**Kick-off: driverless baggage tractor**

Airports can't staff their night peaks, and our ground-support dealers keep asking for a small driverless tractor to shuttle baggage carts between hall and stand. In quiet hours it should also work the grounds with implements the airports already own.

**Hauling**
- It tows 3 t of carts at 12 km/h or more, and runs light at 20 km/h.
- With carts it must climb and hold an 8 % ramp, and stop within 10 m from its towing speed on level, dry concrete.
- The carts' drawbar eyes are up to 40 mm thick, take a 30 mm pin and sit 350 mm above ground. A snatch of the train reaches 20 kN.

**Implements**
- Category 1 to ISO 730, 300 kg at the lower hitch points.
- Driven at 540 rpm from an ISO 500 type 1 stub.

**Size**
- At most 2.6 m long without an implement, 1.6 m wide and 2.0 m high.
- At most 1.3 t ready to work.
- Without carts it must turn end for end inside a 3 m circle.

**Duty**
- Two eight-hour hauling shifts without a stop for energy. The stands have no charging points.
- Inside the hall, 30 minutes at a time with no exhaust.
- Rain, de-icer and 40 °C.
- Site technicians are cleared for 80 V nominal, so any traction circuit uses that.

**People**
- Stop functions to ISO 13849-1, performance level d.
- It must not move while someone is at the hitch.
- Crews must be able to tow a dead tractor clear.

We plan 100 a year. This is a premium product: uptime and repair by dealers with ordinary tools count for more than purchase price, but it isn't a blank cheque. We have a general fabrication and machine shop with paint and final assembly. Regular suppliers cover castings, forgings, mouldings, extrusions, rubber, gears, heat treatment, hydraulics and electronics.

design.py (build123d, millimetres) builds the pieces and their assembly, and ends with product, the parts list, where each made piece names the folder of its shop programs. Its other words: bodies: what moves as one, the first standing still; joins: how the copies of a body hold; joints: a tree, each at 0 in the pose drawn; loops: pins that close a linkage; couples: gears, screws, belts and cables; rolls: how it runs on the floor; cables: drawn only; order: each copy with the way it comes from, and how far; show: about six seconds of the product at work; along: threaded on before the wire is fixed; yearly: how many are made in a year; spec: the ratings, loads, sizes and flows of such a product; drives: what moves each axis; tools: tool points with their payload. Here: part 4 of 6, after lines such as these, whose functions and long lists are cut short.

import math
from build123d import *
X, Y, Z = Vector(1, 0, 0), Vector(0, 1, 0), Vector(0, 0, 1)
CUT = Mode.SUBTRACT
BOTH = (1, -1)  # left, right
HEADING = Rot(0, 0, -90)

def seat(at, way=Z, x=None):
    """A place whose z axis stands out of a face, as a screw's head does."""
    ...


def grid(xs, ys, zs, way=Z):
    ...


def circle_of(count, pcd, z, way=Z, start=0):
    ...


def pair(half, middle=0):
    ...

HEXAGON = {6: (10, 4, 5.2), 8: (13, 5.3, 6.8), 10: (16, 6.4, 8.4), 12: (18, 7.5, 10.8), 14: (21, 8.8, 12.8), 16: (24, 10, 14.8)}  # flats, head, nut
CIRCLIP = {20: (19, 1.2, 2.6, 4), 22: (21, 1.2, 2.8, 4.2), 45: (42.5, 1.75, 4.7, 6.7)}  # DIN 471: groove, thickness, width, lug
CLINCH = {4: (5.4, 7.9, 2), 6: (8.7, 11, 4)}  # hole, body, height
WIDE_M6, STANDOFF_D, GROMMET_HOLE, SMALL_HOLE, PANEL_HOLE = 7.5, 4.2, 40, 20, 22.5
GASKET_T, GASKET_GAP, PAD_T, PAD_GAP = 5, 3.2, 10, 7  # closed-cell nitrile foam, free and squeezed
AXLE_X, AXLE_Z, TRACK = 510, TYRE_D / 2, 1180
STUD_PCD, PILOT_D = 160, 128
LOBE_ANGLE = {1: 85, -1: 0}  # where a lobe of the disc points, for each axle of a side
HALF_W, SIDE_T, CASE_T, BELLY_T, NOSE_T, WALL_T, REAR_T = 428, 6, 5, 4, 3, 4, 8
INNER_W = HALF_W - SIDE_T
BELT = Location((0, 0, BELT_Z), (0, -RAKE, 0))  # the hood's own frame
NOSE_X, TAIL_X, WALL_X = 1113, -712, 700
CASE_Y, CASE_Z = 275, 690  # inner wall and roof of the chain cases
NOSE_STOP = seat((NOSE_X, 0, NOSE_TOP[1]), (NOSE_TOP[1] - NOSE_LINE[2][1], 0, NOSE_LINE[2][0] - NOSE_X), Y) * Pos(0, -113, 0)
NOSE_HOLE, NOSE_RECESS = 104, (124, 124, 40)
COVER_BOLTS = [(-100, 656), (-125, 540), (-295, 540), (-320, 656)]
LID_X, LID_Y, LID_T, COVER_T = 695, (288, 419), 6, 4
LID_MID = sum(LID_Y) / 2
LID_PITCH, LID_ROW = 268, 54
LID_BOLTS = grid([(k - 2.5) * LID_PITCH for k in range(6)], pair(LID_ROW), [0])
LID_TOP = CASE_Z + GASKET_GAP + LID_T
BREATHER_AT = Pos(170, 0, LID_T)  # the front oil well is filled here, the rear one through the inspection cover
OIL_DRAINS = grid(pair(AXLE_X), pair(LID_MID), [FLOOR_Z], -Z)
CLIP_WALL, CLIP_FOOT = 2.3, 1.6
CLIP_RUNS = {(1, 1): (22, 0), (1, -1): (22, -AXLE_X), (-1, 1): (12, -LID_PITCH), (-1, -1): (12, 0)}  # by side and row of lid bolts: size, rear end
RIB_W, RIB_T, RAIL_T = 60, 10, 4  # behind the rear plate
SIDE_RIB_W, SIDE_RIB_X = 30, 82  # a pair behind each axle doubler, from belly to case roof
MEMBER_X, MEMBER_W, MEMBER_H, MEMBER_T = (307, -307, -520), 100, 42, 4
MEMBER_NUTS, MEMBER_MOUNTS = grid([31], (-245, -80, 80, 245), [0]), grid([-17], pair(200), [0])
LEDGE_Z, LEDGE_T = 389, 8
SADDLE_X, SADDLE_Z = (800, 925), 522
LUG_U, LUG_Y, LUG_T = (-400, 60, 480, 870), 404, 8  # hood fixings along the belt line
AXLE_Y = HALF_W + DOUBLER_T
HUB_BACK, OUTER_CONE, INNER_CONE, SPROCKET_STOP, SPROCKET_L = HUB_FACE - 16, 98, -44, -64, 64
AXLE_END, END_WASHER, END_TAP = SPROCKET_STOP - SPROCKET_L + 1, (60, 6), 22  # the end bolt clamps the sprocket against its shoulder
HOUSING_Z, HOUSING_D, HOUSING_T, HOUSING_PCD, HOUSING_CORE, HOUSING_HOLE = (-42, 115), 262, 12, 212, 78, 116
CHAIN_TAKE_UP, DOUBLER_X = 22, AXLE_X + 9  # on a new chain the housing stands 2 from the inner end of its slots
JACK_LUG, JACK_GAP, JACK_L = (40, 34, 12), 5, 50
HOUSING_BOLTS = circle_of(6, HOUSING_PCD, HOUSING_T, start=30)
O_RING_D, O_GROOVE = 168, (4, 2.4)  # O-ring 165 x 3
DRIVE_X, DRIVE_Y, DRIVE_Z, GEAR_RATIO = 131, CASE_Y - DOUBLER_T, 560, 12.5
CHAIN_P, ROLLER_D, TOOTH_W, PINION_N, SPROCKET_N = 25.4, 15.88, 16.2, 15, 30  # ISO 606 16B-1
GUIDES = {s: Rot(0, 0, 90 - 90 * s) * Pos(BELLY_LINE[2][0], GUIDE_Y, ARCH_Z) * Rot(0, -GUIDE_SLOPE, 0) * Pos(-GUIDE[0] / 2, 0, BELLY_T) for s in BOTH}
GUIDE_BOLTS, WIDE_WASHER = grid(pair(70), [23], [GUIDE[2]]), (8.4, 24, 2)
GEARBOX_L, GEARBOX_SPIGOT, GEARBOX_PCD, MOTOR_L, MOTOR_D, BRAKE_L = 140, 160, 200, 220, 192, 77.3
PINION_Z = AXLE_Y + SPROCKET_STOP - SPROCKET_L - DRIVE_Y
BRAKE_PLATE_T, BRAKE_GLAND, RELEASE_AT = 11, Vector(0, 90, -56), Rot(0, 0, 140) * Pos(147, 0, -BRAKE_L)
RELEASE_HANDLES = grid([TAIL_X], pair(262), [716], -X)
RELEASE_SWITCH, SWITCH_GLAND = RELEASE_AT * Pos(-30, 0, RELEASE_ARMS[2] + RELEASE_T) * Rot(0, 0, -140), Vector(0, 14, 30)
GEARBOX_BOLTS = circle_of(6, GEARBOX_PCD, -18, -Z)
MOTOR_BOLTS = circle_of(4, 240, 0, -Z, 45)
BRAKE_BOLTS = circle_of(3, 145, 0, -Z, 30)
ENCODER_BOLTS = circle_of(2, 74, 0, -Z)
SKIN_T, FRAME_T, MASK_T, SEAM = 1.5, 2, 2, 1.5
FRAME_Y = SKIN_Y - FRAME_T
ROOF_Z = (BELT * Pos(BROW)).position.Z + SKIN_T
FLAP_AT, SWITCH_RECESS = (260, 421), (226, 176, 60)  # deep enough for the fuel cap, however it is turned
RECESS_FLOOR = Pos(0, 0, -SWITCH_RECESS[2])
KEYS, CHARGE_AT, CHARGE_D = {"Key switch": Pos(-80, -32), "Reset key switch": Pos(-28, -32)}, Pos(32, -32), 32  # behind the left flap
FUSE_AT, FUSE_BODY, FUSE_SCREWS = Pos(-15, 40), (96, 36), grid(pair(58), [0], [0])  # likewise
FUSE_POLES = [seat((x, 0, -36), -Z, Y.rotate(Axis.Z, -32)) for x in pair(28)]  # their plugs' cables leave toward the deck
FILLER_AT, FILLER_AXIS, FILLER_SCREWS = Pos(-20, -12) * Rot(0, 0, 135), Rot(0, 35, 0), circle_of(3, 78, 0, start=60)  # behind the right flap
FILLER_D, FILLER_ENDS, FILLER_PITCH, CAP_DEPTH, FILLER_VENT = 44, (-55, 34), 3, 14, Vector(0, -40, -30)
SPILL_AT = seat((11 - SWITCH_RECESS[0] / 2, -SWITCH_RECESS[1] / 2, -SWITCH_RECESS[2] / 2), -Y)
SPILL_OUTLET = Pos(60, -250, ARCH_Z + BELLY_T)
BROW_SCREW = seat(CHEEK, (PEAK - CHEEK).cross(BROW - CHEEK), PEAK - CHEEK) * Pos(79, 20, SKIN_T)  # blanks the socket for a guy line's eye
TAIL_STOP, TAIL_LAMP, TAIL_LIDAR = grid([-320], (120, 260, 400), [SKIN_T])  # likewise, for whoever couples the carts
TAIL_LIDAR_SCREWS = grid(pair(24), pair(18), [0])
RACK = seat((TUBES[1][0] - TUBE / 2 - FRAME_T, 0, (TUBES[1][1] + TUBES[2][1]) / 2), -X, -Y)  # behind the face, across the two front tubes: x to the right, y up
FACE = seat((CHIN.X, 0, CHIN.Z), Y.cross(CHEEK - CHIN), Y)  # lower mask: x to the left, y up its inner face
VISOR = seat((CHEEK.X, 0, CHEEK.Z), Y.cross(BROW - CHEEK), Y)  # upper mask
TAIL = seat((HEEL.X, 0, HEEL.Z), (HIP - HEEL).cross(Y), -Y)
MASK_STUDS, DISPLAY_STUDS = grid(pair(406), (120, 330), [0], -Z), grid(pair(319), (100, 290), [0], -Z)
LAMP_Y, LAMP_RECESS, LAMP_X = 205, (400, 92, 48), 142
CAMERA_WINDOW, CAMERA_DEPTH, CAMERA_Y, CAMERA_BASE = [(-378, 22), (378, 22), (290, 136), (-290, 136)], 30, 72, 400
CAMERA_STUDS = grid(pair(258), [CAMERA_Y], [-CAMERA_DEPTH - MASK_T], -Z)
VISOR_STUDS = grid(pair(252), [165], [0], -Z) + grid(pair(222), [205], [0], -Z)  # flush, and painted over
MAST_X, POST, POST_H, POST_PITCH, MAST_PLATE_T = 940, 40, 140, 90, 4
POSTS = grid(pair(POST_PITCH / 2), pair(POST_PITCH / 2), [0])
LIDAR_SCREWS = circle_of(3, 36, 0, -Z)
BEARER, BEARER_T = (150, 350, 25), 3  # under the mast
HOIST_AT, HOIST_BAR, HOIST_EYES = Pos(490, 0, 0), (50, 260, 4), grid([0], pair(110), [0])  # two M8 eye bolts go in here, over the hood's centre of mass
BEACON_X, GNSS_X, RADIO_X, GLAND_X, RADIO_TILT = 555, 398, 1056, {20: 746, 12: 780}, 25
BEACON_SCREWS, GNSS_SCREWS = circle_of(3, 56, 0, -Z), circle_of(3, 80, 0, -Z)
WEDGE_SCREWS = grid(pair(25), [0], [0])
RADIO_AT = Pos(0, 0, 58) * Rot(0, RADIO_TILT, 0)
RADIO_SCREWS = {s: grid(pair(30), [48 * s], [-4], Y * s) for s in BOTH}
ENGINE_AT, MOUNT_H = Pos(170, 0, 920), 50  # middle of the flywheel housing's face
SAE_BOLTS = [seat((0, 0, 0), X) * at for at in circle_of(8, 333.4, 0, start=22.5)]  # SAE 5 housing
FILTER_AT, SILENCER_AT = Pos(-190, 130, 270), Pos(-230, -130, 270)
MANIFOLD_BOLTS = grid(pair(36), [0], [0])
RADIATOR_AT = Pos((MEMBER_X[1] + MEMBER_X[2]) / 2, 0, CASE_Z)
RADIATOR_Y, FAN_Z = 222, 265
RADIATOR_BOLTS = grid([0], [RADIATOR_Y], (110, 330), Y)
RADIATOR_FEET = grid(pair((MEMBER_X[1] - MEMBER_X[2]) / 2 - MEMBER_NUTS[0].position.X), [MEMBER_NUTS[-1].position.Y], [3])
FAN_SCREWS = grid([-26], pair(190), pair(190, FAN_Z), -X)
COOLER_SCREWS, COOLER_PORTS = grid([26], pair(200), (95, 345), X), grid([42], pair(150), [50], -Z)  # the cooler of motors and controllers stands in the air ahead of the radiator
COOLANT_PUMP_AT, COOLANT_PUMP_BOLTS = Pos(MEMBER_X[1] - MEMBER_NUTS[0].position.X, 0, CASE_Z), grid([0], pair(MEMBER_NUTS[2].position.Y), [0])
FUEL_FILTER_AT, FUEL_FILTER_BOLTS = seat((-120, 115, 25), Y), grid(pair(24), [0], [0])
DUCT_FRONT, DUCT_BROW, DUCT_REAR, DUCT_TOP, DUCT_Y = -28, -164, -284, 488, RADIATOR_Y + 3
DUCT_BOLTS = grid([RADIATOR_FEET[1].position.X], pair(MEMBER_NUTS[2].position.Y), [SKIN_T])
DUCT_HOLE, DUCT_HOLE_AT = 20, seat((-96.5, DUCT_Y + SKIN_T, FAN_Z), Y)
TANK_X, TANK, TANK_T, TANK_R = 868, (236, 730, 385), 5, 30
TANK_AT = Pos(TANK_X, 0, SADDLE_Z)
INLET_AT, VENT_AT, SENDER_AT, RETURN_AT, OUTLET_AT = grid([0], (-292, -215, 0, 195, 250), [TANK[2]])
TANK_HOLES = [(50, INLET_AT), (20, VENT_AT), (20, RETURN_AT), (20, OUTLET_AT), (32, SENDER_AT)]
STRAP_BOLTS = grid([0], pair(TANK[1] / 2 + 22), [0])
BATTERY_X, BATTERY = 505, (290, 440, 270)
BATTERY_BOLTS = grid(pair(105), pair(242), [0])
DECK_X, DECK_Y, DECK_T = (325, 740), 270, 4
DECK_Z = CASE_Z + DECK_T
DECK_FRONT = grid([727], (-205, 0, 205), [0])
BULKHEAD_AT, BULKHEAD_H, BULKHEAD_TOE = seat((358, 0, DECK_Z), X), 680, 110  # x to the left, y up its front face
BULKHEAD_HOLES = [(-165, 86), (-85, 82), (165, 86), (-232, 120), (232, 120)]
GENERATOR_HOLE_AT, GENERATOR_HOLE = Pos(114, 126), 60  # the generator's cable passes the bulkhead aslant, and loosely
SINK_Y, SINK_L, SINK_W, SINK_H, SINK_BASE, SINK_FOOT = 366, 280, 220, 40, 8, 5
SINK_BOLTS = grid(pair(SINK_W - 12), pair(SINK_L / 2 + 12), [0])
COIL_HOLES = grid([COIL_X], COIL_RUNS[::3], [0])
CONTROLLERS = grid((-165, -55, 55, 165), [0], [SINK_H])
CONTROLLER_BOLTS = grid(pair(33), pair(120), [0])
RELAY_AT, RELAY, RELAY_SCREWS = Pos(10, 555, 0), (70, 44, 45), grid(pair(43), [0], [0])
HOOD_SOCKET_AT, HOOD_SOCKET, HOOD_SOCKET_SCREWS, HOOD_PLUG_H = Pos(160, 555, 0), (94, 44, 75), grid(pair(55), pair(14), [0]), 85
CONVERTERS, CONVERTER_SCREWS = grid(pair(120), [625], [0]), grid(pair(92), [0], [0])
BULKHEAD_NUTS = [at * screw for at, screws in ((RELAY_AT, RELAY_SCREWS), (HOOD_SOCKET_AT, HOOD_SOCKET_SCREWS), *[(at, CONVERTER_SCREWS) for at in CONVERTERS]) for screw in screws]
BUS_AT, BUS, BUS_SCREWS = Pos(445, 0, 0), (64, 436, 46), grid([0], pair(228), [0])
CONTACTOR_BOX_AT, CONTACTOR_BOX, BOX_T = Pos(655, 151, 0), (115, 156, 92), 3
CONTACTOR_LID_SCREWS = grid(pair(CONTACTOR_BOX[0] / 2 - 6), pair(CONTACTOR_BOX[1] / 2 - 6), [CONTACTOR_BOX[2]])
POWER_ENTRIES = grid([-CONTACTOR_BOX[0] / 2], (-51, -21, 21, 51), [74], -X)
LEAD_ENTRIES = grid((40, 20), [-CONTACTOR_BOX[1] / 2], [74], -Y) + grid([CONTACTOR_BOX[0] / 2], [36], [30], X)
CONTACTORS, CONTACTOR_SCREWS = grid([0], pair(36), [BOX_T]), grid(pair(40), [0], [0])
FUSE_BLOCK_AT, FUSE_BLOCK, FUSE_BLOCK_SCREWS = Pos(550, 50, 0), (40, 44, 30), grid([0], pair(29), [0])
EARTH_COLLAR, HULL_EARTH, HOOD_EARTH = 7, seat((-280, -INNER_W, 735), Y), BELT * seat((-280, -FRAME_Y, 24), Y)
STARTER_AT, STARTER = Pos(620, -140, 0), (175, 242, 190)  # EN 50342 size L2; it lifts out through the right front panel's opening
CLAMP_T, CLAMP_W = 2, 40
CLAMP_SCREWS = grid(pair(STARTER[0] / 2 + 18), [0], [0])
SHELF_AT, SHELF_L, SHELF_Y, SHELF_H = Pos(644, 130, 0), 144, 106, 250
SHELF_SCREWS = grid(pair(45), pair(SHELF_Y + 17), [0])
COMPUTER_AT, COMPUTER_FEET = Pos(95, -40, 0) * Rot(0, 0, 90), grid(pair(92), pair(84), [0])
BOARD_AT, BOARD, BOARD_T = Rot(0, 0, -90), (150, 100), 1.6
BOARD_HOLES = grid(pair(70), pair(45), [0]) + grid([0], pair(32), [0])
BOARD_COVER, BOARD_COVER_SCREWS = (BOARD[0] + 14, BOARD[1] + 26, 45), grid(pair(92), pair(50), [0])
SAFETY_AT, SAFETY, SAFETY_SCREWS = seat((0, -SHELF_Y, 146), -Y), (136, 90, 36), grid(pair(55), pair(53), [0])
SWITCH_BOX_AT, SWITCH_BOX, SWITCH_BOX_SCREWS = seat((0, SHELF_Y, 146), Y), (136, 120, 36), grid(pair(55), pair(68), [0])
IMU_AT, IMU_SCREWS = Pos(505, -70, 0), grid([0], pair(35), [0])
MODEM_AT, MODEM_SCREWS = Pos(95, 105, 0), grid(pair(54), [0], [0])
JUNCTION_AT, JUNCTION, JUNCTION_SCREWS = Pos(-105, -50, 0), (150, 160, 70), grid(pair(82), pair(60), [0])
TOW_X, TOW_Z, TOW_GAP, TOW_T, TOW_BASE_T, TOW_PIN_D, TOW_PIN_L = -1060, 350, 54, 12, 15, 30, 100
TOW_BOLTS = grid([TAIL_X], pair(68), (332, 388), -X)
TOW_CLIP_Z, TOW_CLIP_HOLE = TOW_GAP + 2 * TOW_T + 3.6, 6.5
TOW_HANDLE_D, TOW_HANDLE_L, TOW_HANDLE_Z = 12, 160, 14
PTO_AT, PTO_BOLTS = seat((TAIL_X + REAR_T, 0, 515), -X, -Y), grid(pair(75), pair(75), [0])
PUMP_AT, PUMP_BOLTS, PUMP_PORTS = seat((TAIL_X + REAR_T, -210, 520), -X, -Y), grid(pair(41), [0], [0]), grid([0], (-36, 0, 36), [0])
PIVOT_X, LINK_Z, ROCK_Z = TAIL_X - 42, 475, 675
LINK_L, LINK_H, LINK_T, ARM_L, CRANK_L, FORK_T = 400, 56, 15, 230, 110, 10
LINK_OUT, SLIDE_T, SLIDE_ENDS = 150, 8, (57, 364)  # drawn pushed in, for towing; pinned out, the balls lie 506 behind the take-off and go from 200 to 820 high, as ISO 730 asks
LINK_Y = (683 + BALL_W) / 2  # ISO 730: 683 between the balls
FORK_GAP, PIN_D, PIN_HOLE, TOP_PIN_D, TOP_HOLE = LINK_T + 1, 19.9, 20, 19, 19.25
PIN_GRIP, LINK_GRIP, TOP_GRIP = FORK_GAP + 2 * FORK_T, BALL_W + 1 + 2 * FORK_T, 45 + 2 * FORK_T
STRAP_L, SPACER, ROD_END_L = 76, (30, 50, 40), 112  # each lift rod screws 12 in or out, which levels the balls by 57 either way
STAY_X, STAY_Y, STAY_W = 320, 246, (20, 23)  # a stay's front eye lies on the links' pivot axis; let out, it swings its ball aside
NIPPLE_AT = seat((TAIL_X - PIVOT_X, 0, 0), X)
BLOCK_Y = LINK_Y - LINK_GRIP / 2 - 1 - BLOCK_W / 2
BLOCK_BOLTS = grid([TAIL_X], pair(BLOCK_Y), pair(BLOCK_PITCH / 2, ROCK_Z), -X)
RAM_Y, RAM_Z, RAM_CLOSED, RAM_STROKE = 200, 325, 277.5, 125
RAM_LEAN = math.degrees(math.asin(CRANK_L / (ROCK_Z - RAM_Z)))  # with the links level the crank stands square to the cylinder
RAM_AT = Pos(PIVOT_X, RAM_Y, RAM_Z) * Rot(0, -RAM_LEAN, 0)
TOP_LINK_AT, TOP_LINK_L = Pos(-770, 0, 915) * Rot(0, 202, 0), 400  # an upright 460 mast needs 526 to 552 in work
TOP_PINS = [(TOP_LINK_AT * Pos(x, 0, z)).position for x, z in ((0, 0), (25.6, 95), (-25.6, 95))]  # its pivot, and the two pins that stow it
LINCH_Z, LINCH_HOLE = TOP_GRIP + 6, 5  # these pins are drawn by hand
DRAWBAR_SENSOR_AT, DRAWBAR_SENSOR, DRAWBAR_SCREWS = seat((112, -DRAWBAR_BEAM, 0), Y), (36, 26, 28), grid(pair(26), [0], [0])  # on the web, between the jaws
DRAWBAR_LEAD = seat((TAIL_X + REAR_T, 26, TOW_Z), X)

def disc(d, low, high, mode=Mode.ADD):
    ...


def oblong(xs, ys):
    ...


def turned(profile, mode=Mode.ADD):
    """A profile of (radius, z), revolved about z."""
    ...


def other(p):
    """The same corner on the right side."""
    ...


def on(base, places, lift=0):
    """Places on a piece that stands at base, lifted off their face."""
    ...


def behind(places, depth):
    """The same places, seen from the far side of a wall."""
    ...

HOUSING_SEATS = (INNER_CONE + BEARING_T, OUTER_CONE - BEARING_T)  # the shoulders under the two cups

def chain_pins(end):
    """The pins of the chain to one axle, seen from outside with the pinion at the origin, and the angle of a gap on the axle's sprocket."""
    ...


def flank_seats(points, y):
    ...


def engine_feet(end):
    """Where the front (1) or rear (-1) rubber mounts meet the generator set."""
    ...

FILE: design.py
def make_clinch_nut(d):
    hole, body, high = CLINCH[d]
    with BuildPart() as nut:
        turned([(d / 2, -0.9), (hole / 2, -0.9), (hole / 2, 0), (body / 2, 0), (body / 2, high), (d / 2, high)])
    return nut.part


def make_clinch_stud(length):
    with BuildPart() as stud:
        disc(6, 0, length)
    return stud.part


def make_standoff():
    with BuildPart() as standoff:
        turned(oblong((1.5, STANDOFF_D / 2), (0, 10)))
    return standoff.part

def make_circlip(size):
    floor, t, wide, lug = CIRCLIP[size]
    with BuildPart() as clip:
        with BuildSketch():
            with Locations((0, 0.2 * wide)):
                Circle(floor / 2 + 0.8 * wide)
            Rectangle(2.9 * lug, floor, align=(Align.CENTER, Align.MAX))
            Circle(floor / 2 + lug, mode=Mode.INTERSECT)
            Circle(floor / 2, mode=CUT)
            Rectangle(0.9 * lug, floor, align=(Align.CENTER, Align.MAX), mode=CUT)
            with Locations(*[(x, -math.sqrt((floor + lug) ** 2 / 4 - x ** 2)) for x in pair(0.95 * lug)]):
                Circle(1, mode=CUT)
        extrude(amount=t)
    return clip.part


def make_grommet(hole, bore, t):
    """A flange on one side of the panel, a tapered barb on the other."""
    r = hole / 2
    with BuildPart() as grommet:
        turned([(bore / 2, 2.5), (r + 4, 2.5), (r + 4, 0), (r, 0), (r, -t), (r + 0.7, -t), (r - 0.7, -t - 4), (bore / 2, -t - 4)])
    return grommet.part


# ---------------------------------------------------------------- where the copies go, in the order of assembly
PLACES, BODIES, JOINS, ORDER, JOINTS, COUPLES, LOOPS, DRIVES, WHEELS, TOOLS = {}, {"hull": []}, [], [], [], [], [], [], [], []


def world(at, way=Z):
    """A direction of a placed piece, in the vehicle's frame."""
    return (at * Pos(way)).position - at.position


def plain(vector):
    return [round(v, 5) for v in vector]


def parked(vector):
    """A point or direction of the vehicle, as it stands."""
    return plain((HEADING * Pos(vector)).position)


def place(piece, at, body="hull"):
    PLACES.setdefault(piece, []).append(HEADING * at)
    BODIES.setdefault(body, []).append(f"{piece}-{len(PLACES[piece])}")
    return BODIES[body][-1]


def step(steps, names, *moves):
    """The copies come in by these moves, which are given from their place outward."""
    way = {"path": [parked(m) for m in moves]} if len(moves) > 1 else {"from": parked(moves[0].normalized()), "travel": round(moves[0].length)} if moves else {}
    steps.append({"put": names, **way})
    return names


def put(steps, piece, at, *moves, body="hull", **joins):
    name = step(steps, [place(piece, at, body)], *moves)[0]
    for how, others in joins.items():
        JOINS.extend([name, partner, how] for partner in ([others] if isinstance(others, str) else others))
    return name


def fit(steps, piece, places, travel=40, body="hull", via=(), **joins):
    """Screws, nuts and the like, each along its own axis."""
    names = step(steps, [place(piece, at, body) for at in places], world(places[0]) * travel, *via)
    JOINS.extend([name, partner, how] for how, partner in joins.items() for name in names)
    return names


def group(steps, name, inner, *moves):
    steps.append({"group": name, "steps": inner})
    step(steps, ["@" + name], *moves)


def joint(name, at, axis, base="hull", kind="hinge", **more):
    JOINTS.append({"name": name, "type": kind, "on": base, "moves": name, "at": parked(at.position), "axis": parked(axis), **more})
    return name


def stop_button(steps, name, floor, t=2):
    joint(name, floor, -world(floor), kind="slide", range=[0, 5], holds_by="hand")  # it latches inside when struck, until it is pulled out again
    step(steps, [place("Stop button", floor), place("Stop button head", floor, name)], world(floor) * 140)
    fit(steps, "Panel nut", behind([floor], t), 50)


def pinned(steps, at, body="hull", piece="Pivot pin", grip=PIN_GRIP, size=20):
    """A headed pin along y through a fork, and its circlip."""
    head = at * seat((0, 0, 0), Y * math.copysign(1, at.position.Y)) * Pos(0, 0, grip / 2)
    fit(steps, piece, [head], grip + 12, body)
    fit(steps, f"Circlip {size}", behind([head], grip + 0.35), 12, body)


def side_frame(s):
    """One side as seen from outside: x to the right, y up, z toward the viewer. The right side is the left one turned half round."""
    return seat((0, 0, 0), Y * s, X * -s)


def drive_frame(s):
    return side_frame(s) * Pos(-DRIVE_X, DRIVE_Z, DRIVE_Y)


def jack_frame(s, end):
    """The face of a jack lug that looks away from its axle."""
    return side_frame(s) * seat((end * (AXLE_X - HOUSING_D / 2 - JACK_GAP - JACK_LUG[2]), AXLE_Z, AXLE_Y + HOUSING_T / 2), X * -end, Z)


UP = Z * 900
MEMBERS = [Pos(x, 0, CASE_Z) * Rot(0, 0, turn) for x, turn in zip(MEMBER_X, (0, 180, 0))]


def nutted(steps, piece, at, nuts, *moves, **joins):
    """A piece that gets its weld nuts or clinch nuts on the bench, before it goes in."""
    name = put(bench := [], piece, at, **joins)
    for nut, places in nuts:
        fit(bench, nut, places, 10, **{"weld" if nut.startswith("Weld") else "press": name})
    group(steps, name.lower() + " with nuts", bench, *moves)
    return name


def weld_hull(steps):
    """MIG fillet welds; the chain cases, their bosses and their doublers are welded tight, each doubler bolted to a thick flat jig."""
    belly = put(steps, "Belly plate", Pos())
    fit(steps, "Weld nut M12", OIL_DRAINS, weld=belly)
    rear = nutted(steps, "Rear plate", Pos(), [("Weld nut M16", behind(TOW_BOLTS, REAR_T))], -X * 50, weld=belly)  # the tow jaw comes off from outside for work with the linkage
    front = nutted(steps, "Front wall", Pos(), [("Weld nut M6", behind(on(Pos(0, 0, CASE_Z), DECK_FRONT), WALL_T))], X * 50, weld=belly)
    walls = []
    for s, piece in zip(BOTH, ("Left case wall", "Right case wall")):
        walls.append(put(steps, piece, Pos(), Y * s * 200, weld=[belly, rear, front]))
        put(steps, "Gearbox doubler", drive_frame(s), -Y * s * 50, weld=walls[-1])
        fit(steps, "Boss M8", on(Pos(0, s * LID_MID, CASE_Z), LID_BOLTS, GASKET_GAP), weld=walls[-1])  # they stand proud, and limit the gasket's squeeze
        fit(steps, "Boss M8", on(GUIDES[s], GUIDE_BOLTS), weld=belly)
        put(steps, "Battery ledge", Pos(BATTERY_X, 0, LEDGE_Z) * Rot(0, 0, 90 - 90 * s), UP, weld=walls[-1])
    fit(steps, "Boss M12", BLOCK_BOLTS, weld=rear)
    rib = put(steps, "Rear rib", Pos(TAIL_X + REAR_T, RAM_Y, 0), UP, weld=[belly, rear])
    rail = put(steps, "Rear rail", Pos(TAIL_X + REAR_T + RIB_W / 2, 0, CASE_Z - RIB_W / 2), UP, weld=[rear, rib, *walls])
    for k, at in enumerate(MEMBERS):
        nuts = [("Weld nut M6", behind(on(at, MEMBER_NUTS), MEMBER_T)), ("Weld nut M10", behind(on(at, MEMBER_MOUNTS), MEMBER_T))]
        nutted(steps, "Cross member", at, nuts if k < 2 else nuts[:1], UP, weld=walls)
    nose = put(steps, "Nose plate", Pos(), X * 100, weld=front)
    put(steps, "Nose recess", NOSE_STOP * Pos(0, 0, -NOSE_T), -world(NOSE_STOP) * 30, UP, weld=nose)
    sides = []
    for s in BOTH:
        sides.append(put(inner := [], "Side plate", Pos(0, s * (INNER_W + SIDE_T / 2), 0), weld=[belly, rear, front, nose, walls[s < 0]]))
        for end in BOTH:
            fit(inner, "Axle doubler", [side_frame(s) * Pos(end * DOUBLER_X, AXLE_Z, AXLE_Y)], weld=sides[-1])
            put(inner, "Jack lug", jack_frame(s, end), Y * s * 40, weld=sides[-1])
            for x in pair(SIDE_RIB_X, end * DOUBLER_X):
                put(inner, "Side rib", Pos(x, s * (INNER_W - SIDE_RIB_W / 2), 0), -Y * s * 40, weld=[sides[-1], belly, walls[s < 0]])
        fit(inner, "Boss M8", flank_seats(COVER_BOLTS, s * (HALF_W + GASKET_GAP)), weld=sides[-1])
        fit(inner, "Hood lug", [BELT * Pos(u, s * LUG_Y, 0) * Rot(0, 0, 90 - 90 * s) for u in LUG_U], weld=sides[-1])
        group(steps, f"side {len(sides)}", inner, Y * s * 100)
    fit(steps, "Earth stud", [HULL_EARTH], weld=sides[1])
    for at in grid(SADDLE_X, [0], [SADDLE_Z]):
        nutted(steps, "Tank saddle", at, [("Weld nut M6", behind(on(at, STRAP_BOLTS), 3))], Z * 500, weld=sides)
    for y in (*pair(LINK_GRIP / 2 - FORK_T / 2, LINK_Y), *pair(LINK_GRIP / 2 - FORK_T / 2, -LINK_Y)):
        put(steps, "Link lug", Pos(PIVOT_X, y, LINK_Z), -X * 100, weld=rear)
    for at in (Pos(PIVOT_X, RAM_Y, RAM_Z), *grid([PIVOT_X], pair(STAY_Y + PIN_GRIP / 2), [LINK_Z])):  # the stays have the same lug
        put(steps, "Cylinder lug", at, -X * 100, weld=rear)
    for y in pair(TOP_GRIP / 2 - FORK_T / 2):
        put(steps, "Top link cheek", Pos(0, y, 0), -X * 150, weld=rear)
        put(steps, "Rear gusset", Pos(TAIL_X + REAR_T, y, CASE_Z), UP, weld=[rear, rail])
    put(steps, "Take-off guard", PTO_AT * Pos(0, 0, REAR_T), -X * 150, weld=rear)
    fit(steps, "Belly grommet", [SPILL_OUTLET], snap=belly)
    fit(steps, "Drain plug", on(Pos(), OIL_DRAINS, HEXAGON[12][2]))


def fit_tail_gear(steps):
    base = put(jaw := [], "Tow base", Pos())
    web = put(jaw, "Tow web", Pos(TOW_X, 0, TOW_Z), -X * 50, weld=base)
    for s in BOTH:
        put(jaw, "Tow jaw", Pos(TOW_X, 0, TOW_Z) * Rot(90 - 90 * s, 0, 0) * Pos(0, 0, TOW_GAP / 2), Z * s * 80, weld=[base, web])
    screwed(jaw, "Drawbar sensor", Pos(TOW_X, 0, TOW_Z) * DRAWBAR_SENSOR_AT, DRAWBAR_SCREWS, 3)
    fit(steps, "Tail grommet", [DRAWBAR_LEAD], snap="Rear plate-1")
    group(steps, "tow jaw", jaw, -X * 200)
    fit(steps, "Bolt M16x45", on(Pos(), TOW_BOLTS, TOW_BASE_T), 60)
    unit = [place("Take-off drive", PTO_AT), place("Take-off shaft", PTO_AT, joint("take-off", PTO_AT, X))]
    step(steps, unit, X * 560, UP)
    fit(steps, "Bolt M12x25", on(PTO_AT, PTO_BOLTS, REAR_T), 130)
    fit(steps, "Take-off cap", [PTO_AT], 100)
    DRIVES.append({"joint": "take-off", "by": unit, "rated": 177, "peak": 265, "speed": 3240})
    put(steps, "Power pack", PUMP_AT, X * 30, Y * 15, X * 470, UP)
    fit(steps, "Bolt M10x20", on(PUMP_AT, PUMP_BOLTS, REAR_T))
    stop_button(steps, "nose stop", NOSE_STOP * Pos(0, 0, -NOSE_T - NOSE_RECESS[2]))


def axle_frame(s, end):
    """The name of an axle's wheel, the place of its housing, and that of its shaft, turned so that the chain lies in the sprocket."""
    name = f"{'front' if end * s < 0 else 'rear'} {'left' if s > 0 else 'right'} wheel"
    at, gap, tooth = side_frame(s) * Pos(end * AXLE_X, AXLE_Z, AXLE_Y), chain_pins(end)[1], 360 / SPROCKET_N
    return name, at, at * Rot(0, 0, gap + tooth * round((LOBE_ANGLE[end] - gap) / tooth))


def fit_axle(steps, s, end):
    """The bearings lie above the oil, and are packed with grease. Seal and outer cone go on the axle first; a split ring behind the flange drives the seal home."""
    name, at, shaft_at = axle_frame(s, end)
    out, flip = Y * s, Rot(180, 0, 0)
    joint(name, at, Y)
    outer, inner = at * Pos(0, 0, HOUSING_SEATS[1]), at * Pos(0, 0, HOUSING_SEATS[0]) * flip
    hub_end = shaft_at * Pos(0, 0, SPROCKET_STOP - SPROCKET_L)
    housing = put(unit := [], "Axle housing", at)
    put(unit, "Bearing cup", inner, -out * 40, press=housing)
    put(unit, "Bearing cup", outer, out * 60, press=housing)
    axle = put(shaft := [], "Axle", shaft_at, body=name)
    fit(shaft, "Wheel stud", on(shaft_at, circle_of(6, STUD_PCD, HUB_BACK, -Z)), 60, name, press=axle)
    put(shaft, "Shaft seal", at * Pos(0, 0, HOUSING_Z[1] - 1) * flip, -out * 260, press=housing)
    put(shaft, "Bearing cone", outer, -out * 260, body=name, press=axle)
    group(unit, name + " shaft", shaft, out * 300)
    put(unit, "Bearing cone", inner, -out * 130, body=name, press=axle)
    put(unit, "Lock nut", shaft_at * Pos(0, 0, INNER_CONE) * flip, -out * 110, body=name)
    put(unit, "O-ring", at * Pos(0, 0, O_GROOVE[1] / 2), -out * 140)
    sprocket = put(steps, "Sprocket", shaft_at * Pos(0, 0, SPROCKET_STOP) * flip if end < 0 else hub_end, UP, body=name)  # held in the case while the axle is pushed through it
    group(steps, name + " axle", unit, out * 160)
    for bolt in HOUSING_BOLTS:
        fit(steps, "Flange bolt", [at * Pos(end * (DOUBLER_X - AXLE_X), 0, 0) * bolt], via=[world(at, Vector(bolt.position.X, bolt.position.Y)), out * 200])
    put(steps, "End washer", hub_end * flip, -out * 2, Z * 170, out * 20, UP, body=name)
    fit(steps, "Bolt M12x25", behind([hub_end], END_WASHER[1]), 70, name, via=(X * 100, UP))
    fit(steps, "Access plug", [side_frame(s) * seat((end * AXLE_X, AXLE_Z, CASE_Y), -Z)], 20, snap=f"{'Left' if s > 0 else 'Right'} case wall-1")
    jack_at = jack_frame(s, end)
    put(jack := [], "Bolt M12x50", jack_at * Pos(0, 0, JACK_L - JACK_GAP - JACK_LUG[2]))
    put(jack, "Nut M12", jack_at, -world(jack_at) * 40)
    group(steps, name + " jack screw", jack, world(jack_at) * 30)
    return name, sprocket


def fit_drive(steps, s):
    side = "left" if s > 0 else "right"
    out, at = Y * s, drive_frame(s)
    drive, rotor = joint(side + " drive", at, Y), joint(side + " rotor", at, Y)
    put(steps, "Chain guide", GUIDES[s], world(GUIDES[s]) * 40, Vector(226, 10, 0) * s + Z * 70, UP)
    fit(steps, "Wide washer M8", on(GUIDES[s], GUIDE_BOLTS), via=(X * s * 215 + Z * 70, UP))
    fit(steps, "Bolt M8x16", on(GUIDES[s], GUIDE_BOLTS, WIDE_WASHER[2]), via=(X * s * 215 + Z * 70, UP))
    sprockets = {end: fit_axle(steps, s, end) for end in BOTH}
    gears = step(unit := [], [place("Gearbox case", at), place("Gearbox output", at, drive), place("Gearbox input", at, rotor)])
    pinion = put(unit, "Twin pinion", at * Pos(0, 0, PINION_Z), out * 90, body=drive)
    put(unit, "Circlip 45", at * Pos(0, 0, PINION_Z + SPROCKET_L + 0.05), out * 20, body=drive, snap=gears[1])
    put(unit, "O-ring", at * Pos(0, 0, -O_GROOVE[1] / 2), out * 140)
    group(steps, side + " gearbox", unit, -out * 130, UP)
    fit(steps, "Cap screw M12x30", on(at, GEARBOX_BOLTS), 180, via=[UP])
    motor_at = at * Pos(0, 0, -GEARBOX_L)
    brake_at = motor_at * Pos(0, 0, -MOTOR_L)
    encoder_at = brake_at * Pos(0, 0, -BRAKE_L)
    motor = step(unit := [], [place("Motor stator", motor_at), place("Motor rotor", motor_at, rotor)])
    step(unit, [place("Brake body", brake_at), place("Brake disc", brake_at * Pos(0, 0, -BRAKE_PLATE_T), rotor)], -out * 120)
    fit(unit, "Cap screw M8x90", on(encoder_at, BRAKE_BOLTS), 100)
    put(switch := [], "Release switch", brake_at * RELEASE_SWITCH)
    put(switch, "Thin nut M12", brake_at * RELEASE_SWITCH, -out * 40)
    group(unit, side + " release switch", switch, out * 40)
    encoder = step(unit, [place("Encoder", encoder_at), place("Encoder hub", encoder_at, rotor)], -out * 40)
    JOINS.append([encoder[1], motor[1], "press"])  # the hub slides on, and its own clamping ring grips the shaft
    fit(unit, "Cap screw M4x10", on(encoder_at, ENCODER_BOLTS, 2))
    group(steps, side + " motor", unit, -out * 56, UP)
    for way in BOTH:
        fit(steps, "Cap screw M12x30", on(motor_at, [at for at in MOTOR_BOLTS if at.position.X * way > 0], 14), via=(world(at, X) * way * 28, UP))
    for end, (name, sprocket) in sprockets.items():
        chain = place("Short chain" if end < 0 else "Long chain", at * Pos(0, 0, PINION_Z + SPROCKET_L / 2 - end * (SPROCKET_L - TOOTH_W) / 2))
        steps.append({"put": [chain], "in_place": "opened"})
        COUPLES.append({"follows": name, "drive": drive, "between": [sprocket, pinion], "belt": chain})
    COUPLES.append({"follows": rotor, "drive": drive, "ratio": GEAR_RATIO, "between": [gears[2], gears[1]], "unit": True})
    # 45 N m rated and 75 N m peak at the motor, 95 % through the gearbox; 3600 rpm gives 24 km/h, which is for running light
    DRIVES.append({"joint": drive, "by": motor, "rated": 530, "peak": 890, "speed": 1728, "brake": True})


def close_case(steps, s):
    out, top = Y * s, Pos(0, s * LID_MID, LID_TOP)
    lid_at, way_in = top * Pos(0, 0, -LID_T), (-out * 45 + X * 15, UP)
    put(steps, "Lid gasket", lid_at * Pos(0, 0, -GASKET_GAP / 2), Z * GASKET_T, *way_in)
    nutted(steps, "Case lid", lid_at, [("Weld bung", [lid_at * BREATHER_AT])], Z * 2, *way_in)
    bolts = []
    for at in LID_BOLTS:
        row = round(at.position.Y / LID_ROW)
        size, end = CLIP_RUNS[s, row]
        if has_clip := end < at.position.X < AXLE_X:
            put(steps, f"P-clip {size}", top * at * Rot(0, 0, 90 + 90 * row), Z * 20)
        bolts.append(top * at * Pos(0, 0, CLIP_FOOT * has_clip))
    fit(steps, "Bolt M8x16", bolts, 45, via=(-out * 45 + X * 40, UP))
    fit(steps, "Breather", on(lid_at, [BREATHER_AT], HEXAGON[10][2]))
    put(steps, "Cover gasket", Pos(out * (HALF_W + GASKET_GAP / 2)), out * 30)
    put(steps, "Inspection cover", Pos(out * (HALF_W + GASKET_GAP + COVER_T / 2)), out * 30)
    fit(steps, "Bolt M8x16", flank_seats(COVER_BOLTS, s * (HALF_W + GASKET_GAP + COVER_T)))


def fit_lower_link(steps, s, side):
    link_at, top, foot = Pos(PIVOT_X, s * LINK_Y, LINK_Z), Pos(PIVOT_X - ARM_L, s * LINK_Y, ROCK_Z), Pos(PIVOT_X - ARM_L, s * LINK_Y, LINK_Z)
    link, lifter, link_pin = joint(side + " lower link", link_at, Y), joint(side + " lift rod", top, Y, "rockshaft"), ("Link pin", LINK_GRIP, 22)
    bar = put(weldment := [], "Lower link", link_at, body=link)
    put(weldment, "Ball end", link_at * Rot(0, 0, 180), X * 30, body=link, weld=bar)
    group(steps, link, weldment, -X * 100)
    pinned(steps, link_at, "hull", *link_pin)
    ball = put(weldment := [], "Ball end", link_at * Pos(-LINK_L, 0, 0), body=link)
    for k in BOTH:
        put(weldment, "Link slide", link_at * Pos(0, k * (FORK_GAP + SLIDE_T) / 2, 0), Y * k * 30, body=link, weld=ball)
    group(steps, link + " end", weldment, -X * 320)
    TOOLS.append({"on": ball, "at": parked(link_at.position - X * LINK_L), "payload_kg": 150})
    spacer = put(unit := [], "Strap spacer", foot * Pos(0, 0, STRAP_L), body=lifter)
    for k in BOTH:
        put(unit, "Lift strap", foot * Pos(0, k * (LINK_GRIP - FORK_T) / 2, 0), Y * k * 30, body=lifter, weld=spacer)
    put(eye := [], "Rod end", top, body=lifter)
    put(eye, "Thin nut M20", foot * Pos(0, 0, STRAP_L + SPACER[2]), -Z * 50, body=lifter)
    group(unit, side + " rod end", eye, Z * 40)
    group(steps, lifter, unit, Z * 60, -X * 300)
    pinned(steps, top, lifter, *link_pin)
    pinned(steps, foot, link, *link_pin)
    LOOPS.append({"between": [lifter, link], "at": parked(foot.position), "axis": parked(Y)})
    front, rear = Pos(PIVOT_X, s * (STAY_Y + (PIN_GRIP - STAY_W[0]) / 2), LINK_Z), link_at * Pos(-STAY_X, -s * STAY_W[1] / 2, 0)
    stay = joint(side + " stay", front, Y)
    put(steps, "Stay", Pos(PIVOT_X, s * STAY_Y, LINK_Z) * Rot(90 - 90 * s, 0, 0), Z * 60, -X * 400, body=stay)
    pinned(steps, front, stay)
    pinned(steps, rear, link, *link_pin)
    LOOPS.append({"between": [stay, link], "at": parked(rear.position), "axis": parked(Y)})


def fit_linkage(steps):
    rock_at = Pos(PIVOT_X, 0, ROCK_Z)
    joint("rockshaft", rock_at, Y)
    shaft = put(weldment := [], "Rockshaft", rock_at, body="rockshaft")
    put(weldment, "Lift crank", rock_at * Pos(0, RAM_Y, 0) * Rot(0, -RAM_LEAN, 0), Y * 220, body="rockshaft", weld=shaft)
    for s in BOTH:
        for y in pair(LINK_GRIP / 2 - FORK_T / 2, LINK_Y)[::-1]:
            put(weldment, "Lift arm", rock_at * Pos(0, s * y, 0), Y * s * 80, body="rockshaft", weld=shaft)
    for s in BOTH:
        step(weldment, [place("Rockshaft block", rock_at * Pos(0, y, 0) * Rot(0, 0, 90 - 90 * s)) for y in pair(BLOCK_Y)], X * s * 60)
    group(steps, "rockshaft unit", weldment, -X * 40 - Z * 6, -X * 400)
    fit(steps, "Bolt M12x100", on(Pos(), BLOCK_BOLTS, 2 * (TAIL_X - PIVOT_X)), 110)
    fit(steps, "Grease nipple", [rock_at * Pos(0, y, 0) * Rot(0, 0, 180) * NIPPLE_AT for y in pair(BLOCK_Y)])
    length = math.sqrt((ROCK_Z - RAM_Z) ** 2 - CRANK_L ** 2)
    foot, head, ends = RAM_AT, RAM_AT * Pos(0, 0, length), (RAM_CLOSED - length, RAM_CLOSED + RAM_STROKE - length)
    joint("cylinder", foot, Y)
    joint("lift", head, world(foot), "cylinder", "slide", range=[round(v, 1) for v in ends])
    ram = step(steps, [place("Cylinder barrel", foot, "cylinder"), place("Cylinder rod", head, "lift")], -X * 200)
    pinned(steps, foot, "cylinder")
    pinned(steps, head, "lift")
    LOOPS.append({"between": ["lift", "rockshaft"], "at": parked(head.position), "axis": parked(Y)})
    DRIVES.append({"joint": "lift", "by": ram, "rated": 20100, "peak": 22600, "speed": 30, "brake": True})  # 40 mm bore at 160 and 180 bar, 2.3 l/min; the brake is its load-holding valve
    for s, side in zip(BOTH, ("left", "right")):
        fit_lower_link(steps, s, side)
    put(steps, "Top link", TOP_LINK_AT, -X * 200)
    for n, at in enumerate(TOP_PINS, 1):
        pin_head = seat(at + Y * TOP_GRIP / 2, Y)
        body = joint(f"top link pin {n}", pin_head, Y)
        pin = put(steps, "Top link pin", pin_head, Y * 90, body=body)
        linch_at = pin_head * Pos(0, 0, -LINCH_Z)
        _, ring = step(steps, [place(piece, linch_at, body) for piece in ("Linch pin", "Linch pin ring")], linch_at.y_axis.direction * 36, -Y * 40)
        JOINS.append([ring, pin, "snap"])
    fit(steps, "Release handle", RELEASE_HANDLES)
    fit(steps, "Nut M12", behind(RELEASE_HANDLES, REAR_T))
    pin_at = Pos(TOW_X, 0, TOW_Z + TOW_GAP / 2 + TOW_T)
    pin = put(bench := [], "Tow pin", pin_at, body=joint("tow pin", pin_at, Z))
    fit(bench, "Tow pin handle", [pin_at * seat((0, 0, TOW_HANDLE_Z), Y)], 120, "tow pin", press=pin)
    group(steps, "tow pin with handle", bench, Z * 130)
    put(steps, "R-clip", pin_at * Pos(0, 0, -TOW_CLIP_Z) * Rot(0, 0, 90), -Y * 90, body="tow pin", snap=pin)


def padded(steps, strap, pad, at, height, *moves):
    name = put(bench := [], strap, at)
    put(bench, pad, at * Pos(0, 0, height + PAD_GAP), -Z * height, glue=name)
    group(steps, name.lower() + " with pad", bench, *moves)


def fit_power_plant(steps):
    battery_at = Pos(BATTERY_X, 0, LEDGE_Z)
    put(steps, "Traction battery", battery_at, UP)
    fit(steps, "Bolt M8x16", on(battery_at, BATTERY_BOLTS, 6))
    tank = put(unit := [], "Fuel tank", TANK_AT)
    for piece, (_, at) in zip(("Tank inlet", "Vent barb", "Dip tube", "Dip tube"), TANK_HOLES):
        put(unit, piece, TANK_AT * at, Z * 420, weld=tank)  # spin welded
    put(unit, "Level sender", TANK_AT * SENDER_AT, Z * 420, snap=tank)
    group(steps, "tank", unit, UP)
    for x in SADDLE_X:
        padded(steps, "Tank strap", "Tank pad", Pos(x, 0, SADDLE_Z), TANK[2], UP)
        fit(steps, "Bolt M6x12", on(Pos(x, 0, SADDLE_Z), STRAP_BOLTS, 2))
    screwed(steps, "Coolant pump", COOLANT_PUMP_AT, COOLANT_PUMP_BOLTS, 4, "Bolt M6x16")
    feet = on(ENGINE_AT, engine_feet(1) + engine_feet(-1))
    fit(steps, "Engine mount", on(Pos(), feet, -MOUNT_H))
    put(unit := [], "Engine", ENGINE_AT)
    put(unit, "Generator", ENGINE_AT, X * 50)
    fit(unit, "Cap screw M10x25", on(ENGINE_AT, SAE_BOLTS, 12))
    put(unit, "Air filter", ENGINE_AT * FILTER_AT, Y * 200)
    put(unit, "Silencer", ENGINE_AT * SILENCER_AT, -Y * 200)
    fit(unit, "Cap screw M8x20", on(ENGINE_AT * FILTER_AT, MANIFOLD_BOLTS, 8) + on(ENGINE_AT * SILENCER_AT, MANIFOLD_BOLTS, 8))
    screwed(unit, "Fuel filter", ENGINE_AT * FUEL_FILTER_AT, FUEL_FILTER_BOLTS, 6, "Cap screw M8x20")
    group(steps, "generator set", unit, UP)
    fit(steps, "Bolt M10x25", on(Pos(), feet, 12))
    put(steps, "Duct floor", RADIATOR_AT, UP)
    fit(steps, "Bolt M6x12", on(RADIATOR_AT, DUCT_BOLTS))
    put(unit := [], "Radiator", RADIATOR_AT)
    fan = step(unit, [place("Fan shroud", RADIATOR_AT), place("Fan rotor", RADIATOR_AT, joint("fan", RADIATOR_AT * Pos(-50, 0, FAN_Z), X))], -X * 50)
    DRIVES.append({"joint": "fan", "by": fan, "rated": 0.7, "peak": 1, "speed": 18000})
    fit(unit, "Bolt M6x12", on(RADIATOR_AT, FAN_SCREWS, 3))
    screwed(unit, "Motor cooler", RADIATOR_AT, COOLER_SCREWS, 3, "Bolt M6x12", [X * 50])
    brackets = [RADIATOR_AT * Rot(0, 0, turn) for turn in (0, 180)]
    for at in brackets:
        put(unit, "Radiator bracket", at, world(at, Y) * 30)
    roof = put(duct := [], "Duct roof", RADIATOR_AT * Pos(0, 0, DUCT_TOP))
    sides = [put(duct, "Duct side", RADIATOR_AT * Pos(0, s * (DUCT_Y + SKIN_T / 2), 0), Y * s * 20, weld=roof) for s in BOTH]
    fit(duct, "Duct grommet", [RADIATOR_AT * DUCT_HOLE_AT], snap=sides[0])
    group(unit, "air duct", duct, Z * 500)
    for at in brackets:
        fit(unit, "Bolt M8x16", on(at, RADIATOR_BOLTS, 3 + SKIN_T))
    group(steps, "cooler", unit, UP)
    fit(steps, "Bolt M6x16", [foot for at in brackets for foot in on(at, RADIATOR_FEET)])


def screwed(steps, piece, at, screws, foot, screw="Cap screw M4x10", via=()):
    name = put(steps, piece, at, *(via or [world(at) * 300]))
    fit(steps, screw, on(at, screws, foot), 20)
    return name


DECK = Pos(0, 0, DECK_Z)
CONTACTOR_FLOOR = DECK * CONTACTOR_BOX_AT
SINK_AT = BULKHEAD_AT * Pos(0, SINK_Y, 0)
SHELF_TOP = DECK * SHELF_AT * Pos(0, 0, SHELF_H)

def build_electrics(steps):
    """Deck, bulkhead and shelf are wired on the bench; seven bolts hold them in the hull, over the traction battery."""
    deck = put(steps, "Deck", DECK)
    fit(steps, "Clinch nut M6", behind(on(DECK * SHELF_AT, SHELF_SCREWS) + on(DECK * STARTER_AT, CLAMP_SCREWS), DECK_T), press=deck)
    put(steps, "Battery tray", DECK * STARTER_AT, Z * 50, weld=deck)
    nuts = [("Clinch nut M6", behind(on(SINK_AT, SINK_BOLTS), 2)), ("Clinch nut M4", behind(on(BULKHEAD_AT, BULKHEAD_NUTS), 2))]
    wall = nutted(steps, "Bulkhead", BULKHEAD_AT, nuts, Z * 50, weld=deck)
    fit(steps, "Bulkhead grommet", [BULKHEAD_AT * Pos(x, y) for x, y in BULKHEAD_HOLES], snap=wall)
    fit(steps, "Generator grommet", [BULKHEAD_AT * GENERATOR_HOLE_AT], snap=wall)
    put(steps, "Heat mat", BULKHEAD_AT * Pos(0, 0, -12), -X * 50, glue=wall)
    fit(steps, "Tube grommet", on(SINK_AT, COIL_HOLES), snap=wall)
    plate = put(unit := [], "Cooling plate", SINK_AT)
    put(unit, "Coolant tube", SINK_AT, -X * 50, glue=plate)
    group(steps, "cold plate", unit, X * 300)
    fit(steps, "Bolt M6x12", on(SINK_AT, SINK_BOLTS, SINK_FOOT), 20)
    for at in on(SINK_AT, CONTROLLERS):
        screwed(steps, "Motor controller", at, CONTROLLER_BOLTS, 8, "Cap screw M5x16")
    screwed(steps, "Charge relay", BULKHEAD_AT * RELAY_AT, RELAY_SCREWS, 3)
    screwed(steps, "Hood socket", BULKHEAD_AT * HOOD_SOCKET_AT, HOOD_SOCKET_SCREWS, 3)
    for piece, at in zip(("Converter 24 V", "Converter 12 V"), on(BULKHEAD_AT, CONVERTERS)):
        screwed(steps, piece, at, CONVERTER_SCREWS, 3)
    screwed(steps, "Bus block", DECK * BUS_AT, BUS_SCREWS, 5, via=(Z * 40, X * 150, UP))
    box = put(steps, "Contactor box", CONTACTOR_FLOOR, Z * 300)
    for piece, places in (("Power grommet", POWER_ENTRIES), ("Lead grommet", LEAD_ENTRIES)):
        for at in on(CONTACTOR_FLOOR, places):
            fit(steps, piece, [at], 12, snap=box)
    for at in on(CONTACTOR_FLOOR, CONTACTORS):
        screwed(steps, "Contactor", at, CONTACTOR_SCREWS, 5, "Cap screw M4x12")
    screwed(steps, "Contactor lid", CONTACTOR_FLOOR, CONTACTOR_LID_SCREWS, BOX_T)
    screwed(steps, "Fuse block", DECK * FUSE_BLOCK_AT, FUSE_BLOCK_SCREWS, 5)
    screwed(steps, "Inertial unit", DECK * IMU_AT, IMU_SCREWS, 3)
    board_at, box_at, safety_at = SHELF_TOP * BOARD_AT, DECK * SHELF_AT * SWITCH_BOX_AT, DECK * SHELF_AT * SAFETY_AT
    shelf = put(unit := [], "Shelf", DECK * SHELF_AT)
    for places in (on(board_at, BOARD_COVER_SCREWS), on(box_at, SWITCH_BOX_SCREWS)):
        fit(unit, "Clinch nut M4", behind(places, 2), press=shelf)
    fit(unit, "Standoff", on(board_at, BOARD_HOLES, -2), press=shelf)
    nutted(unit, "Shelf leg", DECK * SHELF_AT, [("Clinch nut M4", behind(on(safety_at, SAFETY_SCREWS), 2))], -Z * 50, weld=shelf)
    screwed(unit, "Stop board", board_at * Pos(0, 0, 8), BOARD_HOLES, BOARD_T, "Cap screw M3x8")
    put(unit, "Board gasket", board_at * Pos(0, 0, GASKET_GAP / 2), Z * 60)
    cover = screwed(unit, "Board cover", board_at * Pos(0, 0, GASKET_GAP), BOARD_COVER_SCREWS, 3, "Cap screw M4x12")
    put(unit, "Cable seal", board_at * Pos(0, 0, GASKET_GAP + BOARD_COVER[2]), Z * 30, glue=cover)
    group(steps, "stop board shelf", unit, UP)
    fit(steps, "Bolt M6x12", on(DECK * SHELF_AT, SHELF_SCREWS, 2))
    screwed(steps, "Switch box", box_at, SWITCH_BOX_SCREWS, 3, "Cap screw M4x8")
    screwed(steps, "Safety controller", safety_at, SAFETY_SCREWS, 3, "Cap screw M4x8")


def plug_in(steps):
    """Done through the side openings. To lift the hood, draw the main fuse and these three plugs, and take off the earth strap, the filler's three hoses and the tail pipe."""
    fit(steps, "Hood plug", [BULKHEAD_AT * HOOD_SOCKET_AT], 70, via=(-Z * 100, Y * 400), snap="Hood socket-1")
    fit(steps, "Power plug", on(SWITCH_FLOOR * FUSE_AT, FUSE_POLES), 18, via=(X * 300, Y * 300), snap="Main fuse-1")
    way_out = (Z * 320, -Y * 600)
    put(steps, "Starter battery", DECK * STARTER_AT * Pos(0, 0, 2), *way_out)
    padded(steps, "Battery clamp", "Battery pad", DECK * STARTER_AT, STARTER[2] + 2, *way_out)
    fit(steps, "Bolt M6x12", on(DECK * STARTER_AT, CLAMP_SCREWS, CLAMP_T), 20, via=way_out)


ROOF = Pos(0, 0, ROOF_Z)
SWITCH_FLOOR, FILLER_FLOOR = [BELT * flank_seats([FLAP_AT], s * FRAME_Y)[0] * RECESS_FLOOR for s in BOTH]
SPILL_PIPE = FILLER_FLOOR * RECESS_FLOOR.inverse() * SPILL_AT
LAMP_FLOOR = BELT * VISOR * Pos(0, LAMP_Y, -LAMP_RECESS[2])
HOOD_RACK = BELT * RACK


def build_mask(steps):
    face, visor = BELT * FACE, BELT * VISOR
    mask = put(steps, "Mask", BELT)
    camera_recess = put(steps, "Camera recess", visor, -world(visor) * 80, weld=mask)
    put(steps, "Lamp recess", visor * Pos(0, LAMP_Y, 0), -world(visor) * 80, weld=mask)
    fit(steps, "Clinch stud", on(face, MASK_STUDS + DISPLAY_STUDS, -MASK_T), press=mask)
    fit(steps, "Visor stud", on(visor, VISOR_STUDS, -MASK_T), press=mask)
    fit(steps, "Washer M6", on(visor, VISOR_STUDS))
    fit(steps, "Clinch stud", on(visor, CAMERA_STUDS, -MASK_T), press=camera_recess)
    put(steps, "Display", face, -world(face) * 40, -Z * 400)
    fit(steps, "Locking nut M6", on(face, DISPLAY_STUDS, 3))
    lenses = [place("Lens ring", visor * Pos(x, CAMERA_Y, -CAMERA_DEPTH - MASK_T)) for x in pair(CAMERA_BASE / 2)]
    step(steps, [place("Stereo camera", visor), *lenses], -world(visor) * 100)
    fit(steps, "Locking nut M6", on(visor, CAMERA_STUDS, 3))
    for piece, x, stud in (("Head lamp", LAMP_X, 18), ("Light bar", 0, 60), ("Head lamp", -LAMP_X, 18)):
        at = LAMP_FLOOR * Pos(x, 0, 0)
        JOINS.append([*step(steps, [place(piece, at), place(piece + " lens", at)], world(at) * 80), "glue"])
        fit(steps, "Locking nut M6", behind(on(at, grid(pair(stud), [0], [0])), MASK_T))
    put(steps, "Front glass", face * Pos(0, 0, MASK_T), world(face) * 30, glue=mask)


def fit_roof_gear(steps, roof):
    # the posts and the bracket are bedded on a bead of sealant round their holes, which is not drawn
    mast_at, wedge_at = ROOF * Pos(MAST_X, 0, 0), ROOF * Pos(RADIO_X, 0, 0)
    top = mast_at * Pos(0, 0, POST_H)
    put(mast := [], "Mast plate", top)
    step(mast, [place(piece, top * Pos(0, 0, MAST_PLATE_T)) for piece in ("Lidar", "Lidar window")], Z * 30)
    fit(mast, "Cap screw M4x10", on(top, LIDAR_SCREWS))
    step(mast, [place("Mast post", at) for at in on(mast_at, POSTS)], -Z * 30)
    fit(mast, "Button screw M8x20", on(top, POSTS, MAST_PLATE_T), 110)
    fit(steps, "Clinch nut M6", behind(on(wedge_at, WEDGE_SCREWS), SKIN_T), 10, press=roof)
    screwed(steps, "Antenna bracket", wedge_at, WEDGE_SCREWS, 2, "Button screw M6x12")
    put(steps, "Radio antenna", wedge_at * RADIO_AT, Z * 100)
    for s in BOTH:
        fit(steps, "Cap screw M4x10", on(wedge_at * RADIO_AT, RADIO_SCREWS[s], 2))
    group(steps, "mast", mast, -X * 60, Z * 200)
    fit(steps, "Button screw M8x20", behind(on(mast_at, POSTS), SKIN_T + BEARER_T), 50, via=(-X * 150, -UP))
    fit(steps, "Button screw M8x20", on(ROOF * HOIST_AT, HOIST_EYES))
    for pieces, x, screws in ((("Beacon", "Beacon lens"), BEACON_X, BEACON_SCREWS), (("Satellite antenna", "Antenna dome"), GNSS_X, GNSS_SCREWS)):
        step(steps, [place(piece, ROOF * Pos(x, 0, 0)) for piece in pieces], Z * 50)
        fit(steps, "Cap screw M5x10", on(ROOF * Pos(x, 0, 0), screws, SKIN_T))
    for thread, x in GLAND_X.items():
        fit(steps, f"Gland M{thread}", [ROOF * Pos(x, 0, 0)])
        fit(steps, f"Gland nut M{thread}", behind([ROOF * Pos(x, 0, 0)], SKIN_T))


def brow_screw(s):
    return BELT * (BROW_SCREW if s > 0 else seat(other(BROW_SCREW.position), other(world(BROW_SCREW))))


def fill_recesses(steps):
    """The keys, the charge socket and the battery's isolator are behind the left flap, the fuel filler behind the right one."""
    for piece, at in KEYS.items():
        fit(steps, piece, [SWITCH_FLOOR * at], 120)
        fit(steps, "Panel nut", behind([SWITCH_FLOOR * at], 2), 50)
    fit(steps, "Charge socket", [SWITCH_FLOOR * CHARGE_AT], 120)
    fit(steps, "Socket nut", behind([SWITCH_FLOOR * CHARGE_AT], 2), 50)
    fit(steps, "Clinch nut M4", behind(on(SWITCH_FLOOR * FUSE_AT, FUSE_SCREWS), 2), 10, press="Switch recess-1")
    screwed(steps, "Main fuse", SWITCH_FLOOR * FUSE_AT, FUSE_SCREWS, 4)
    neck_at = FILLER_FLOOR * FILLER_AT
    screwed(steps, "Filler neck", neck_at, FILLER_SCREWS, 0, via=[-world(neck_at * FILLER_AXIS) * 70])
    fit(steps, "Fuel cap", [neck_at * FILLER_AXIS * Pos(0, 0, FILLER_ENDS[1])], 20, via=[-Y * 100])


def fill_rack(steps):
    way_in = (world(HOOD_RACK) * 120, -UP)
    fit(steps, "Damper", on(HOOD_RACK * COMPUTER_AT, COMPUTER_FEET), via=[-UP])
    for piece, at, screws, length in (("Computer", COMPUTER_AT * Pos(0, 0, 15), COMPUTER_FEET, 8), ("Radio modem", MODEM_AT, MODEM_SCREWS, 10), ("Junction box", JUNCTION_AT, JUNCTION_SCREWS, 10)):
        put(steps, piece, HOOD_RACK * at, *way_in)
        fit(steps, f"Cap screw M4x{length}", on(HOOD_RACK * at, screws, 3), 120, via=[-UP])


def guard_hitch(steps):
    stop, lamp, lidar = on(BELT * TAIL, [TAIL_STOP, TAIL_LAMP, TAIL_LIDAR])
    stop_button(steps, "tail stop", stop, SKIN_T)
    fit(steps, "Tail lamp", [lamp], 60)
    fit(steps, "Panel nut", behind([lamp], SKIN_T), 50)
    screwed(steps, "Tail lidar", lidar, behind(TAIL_LIDAR_SCREWS, 0), SKIN_T)
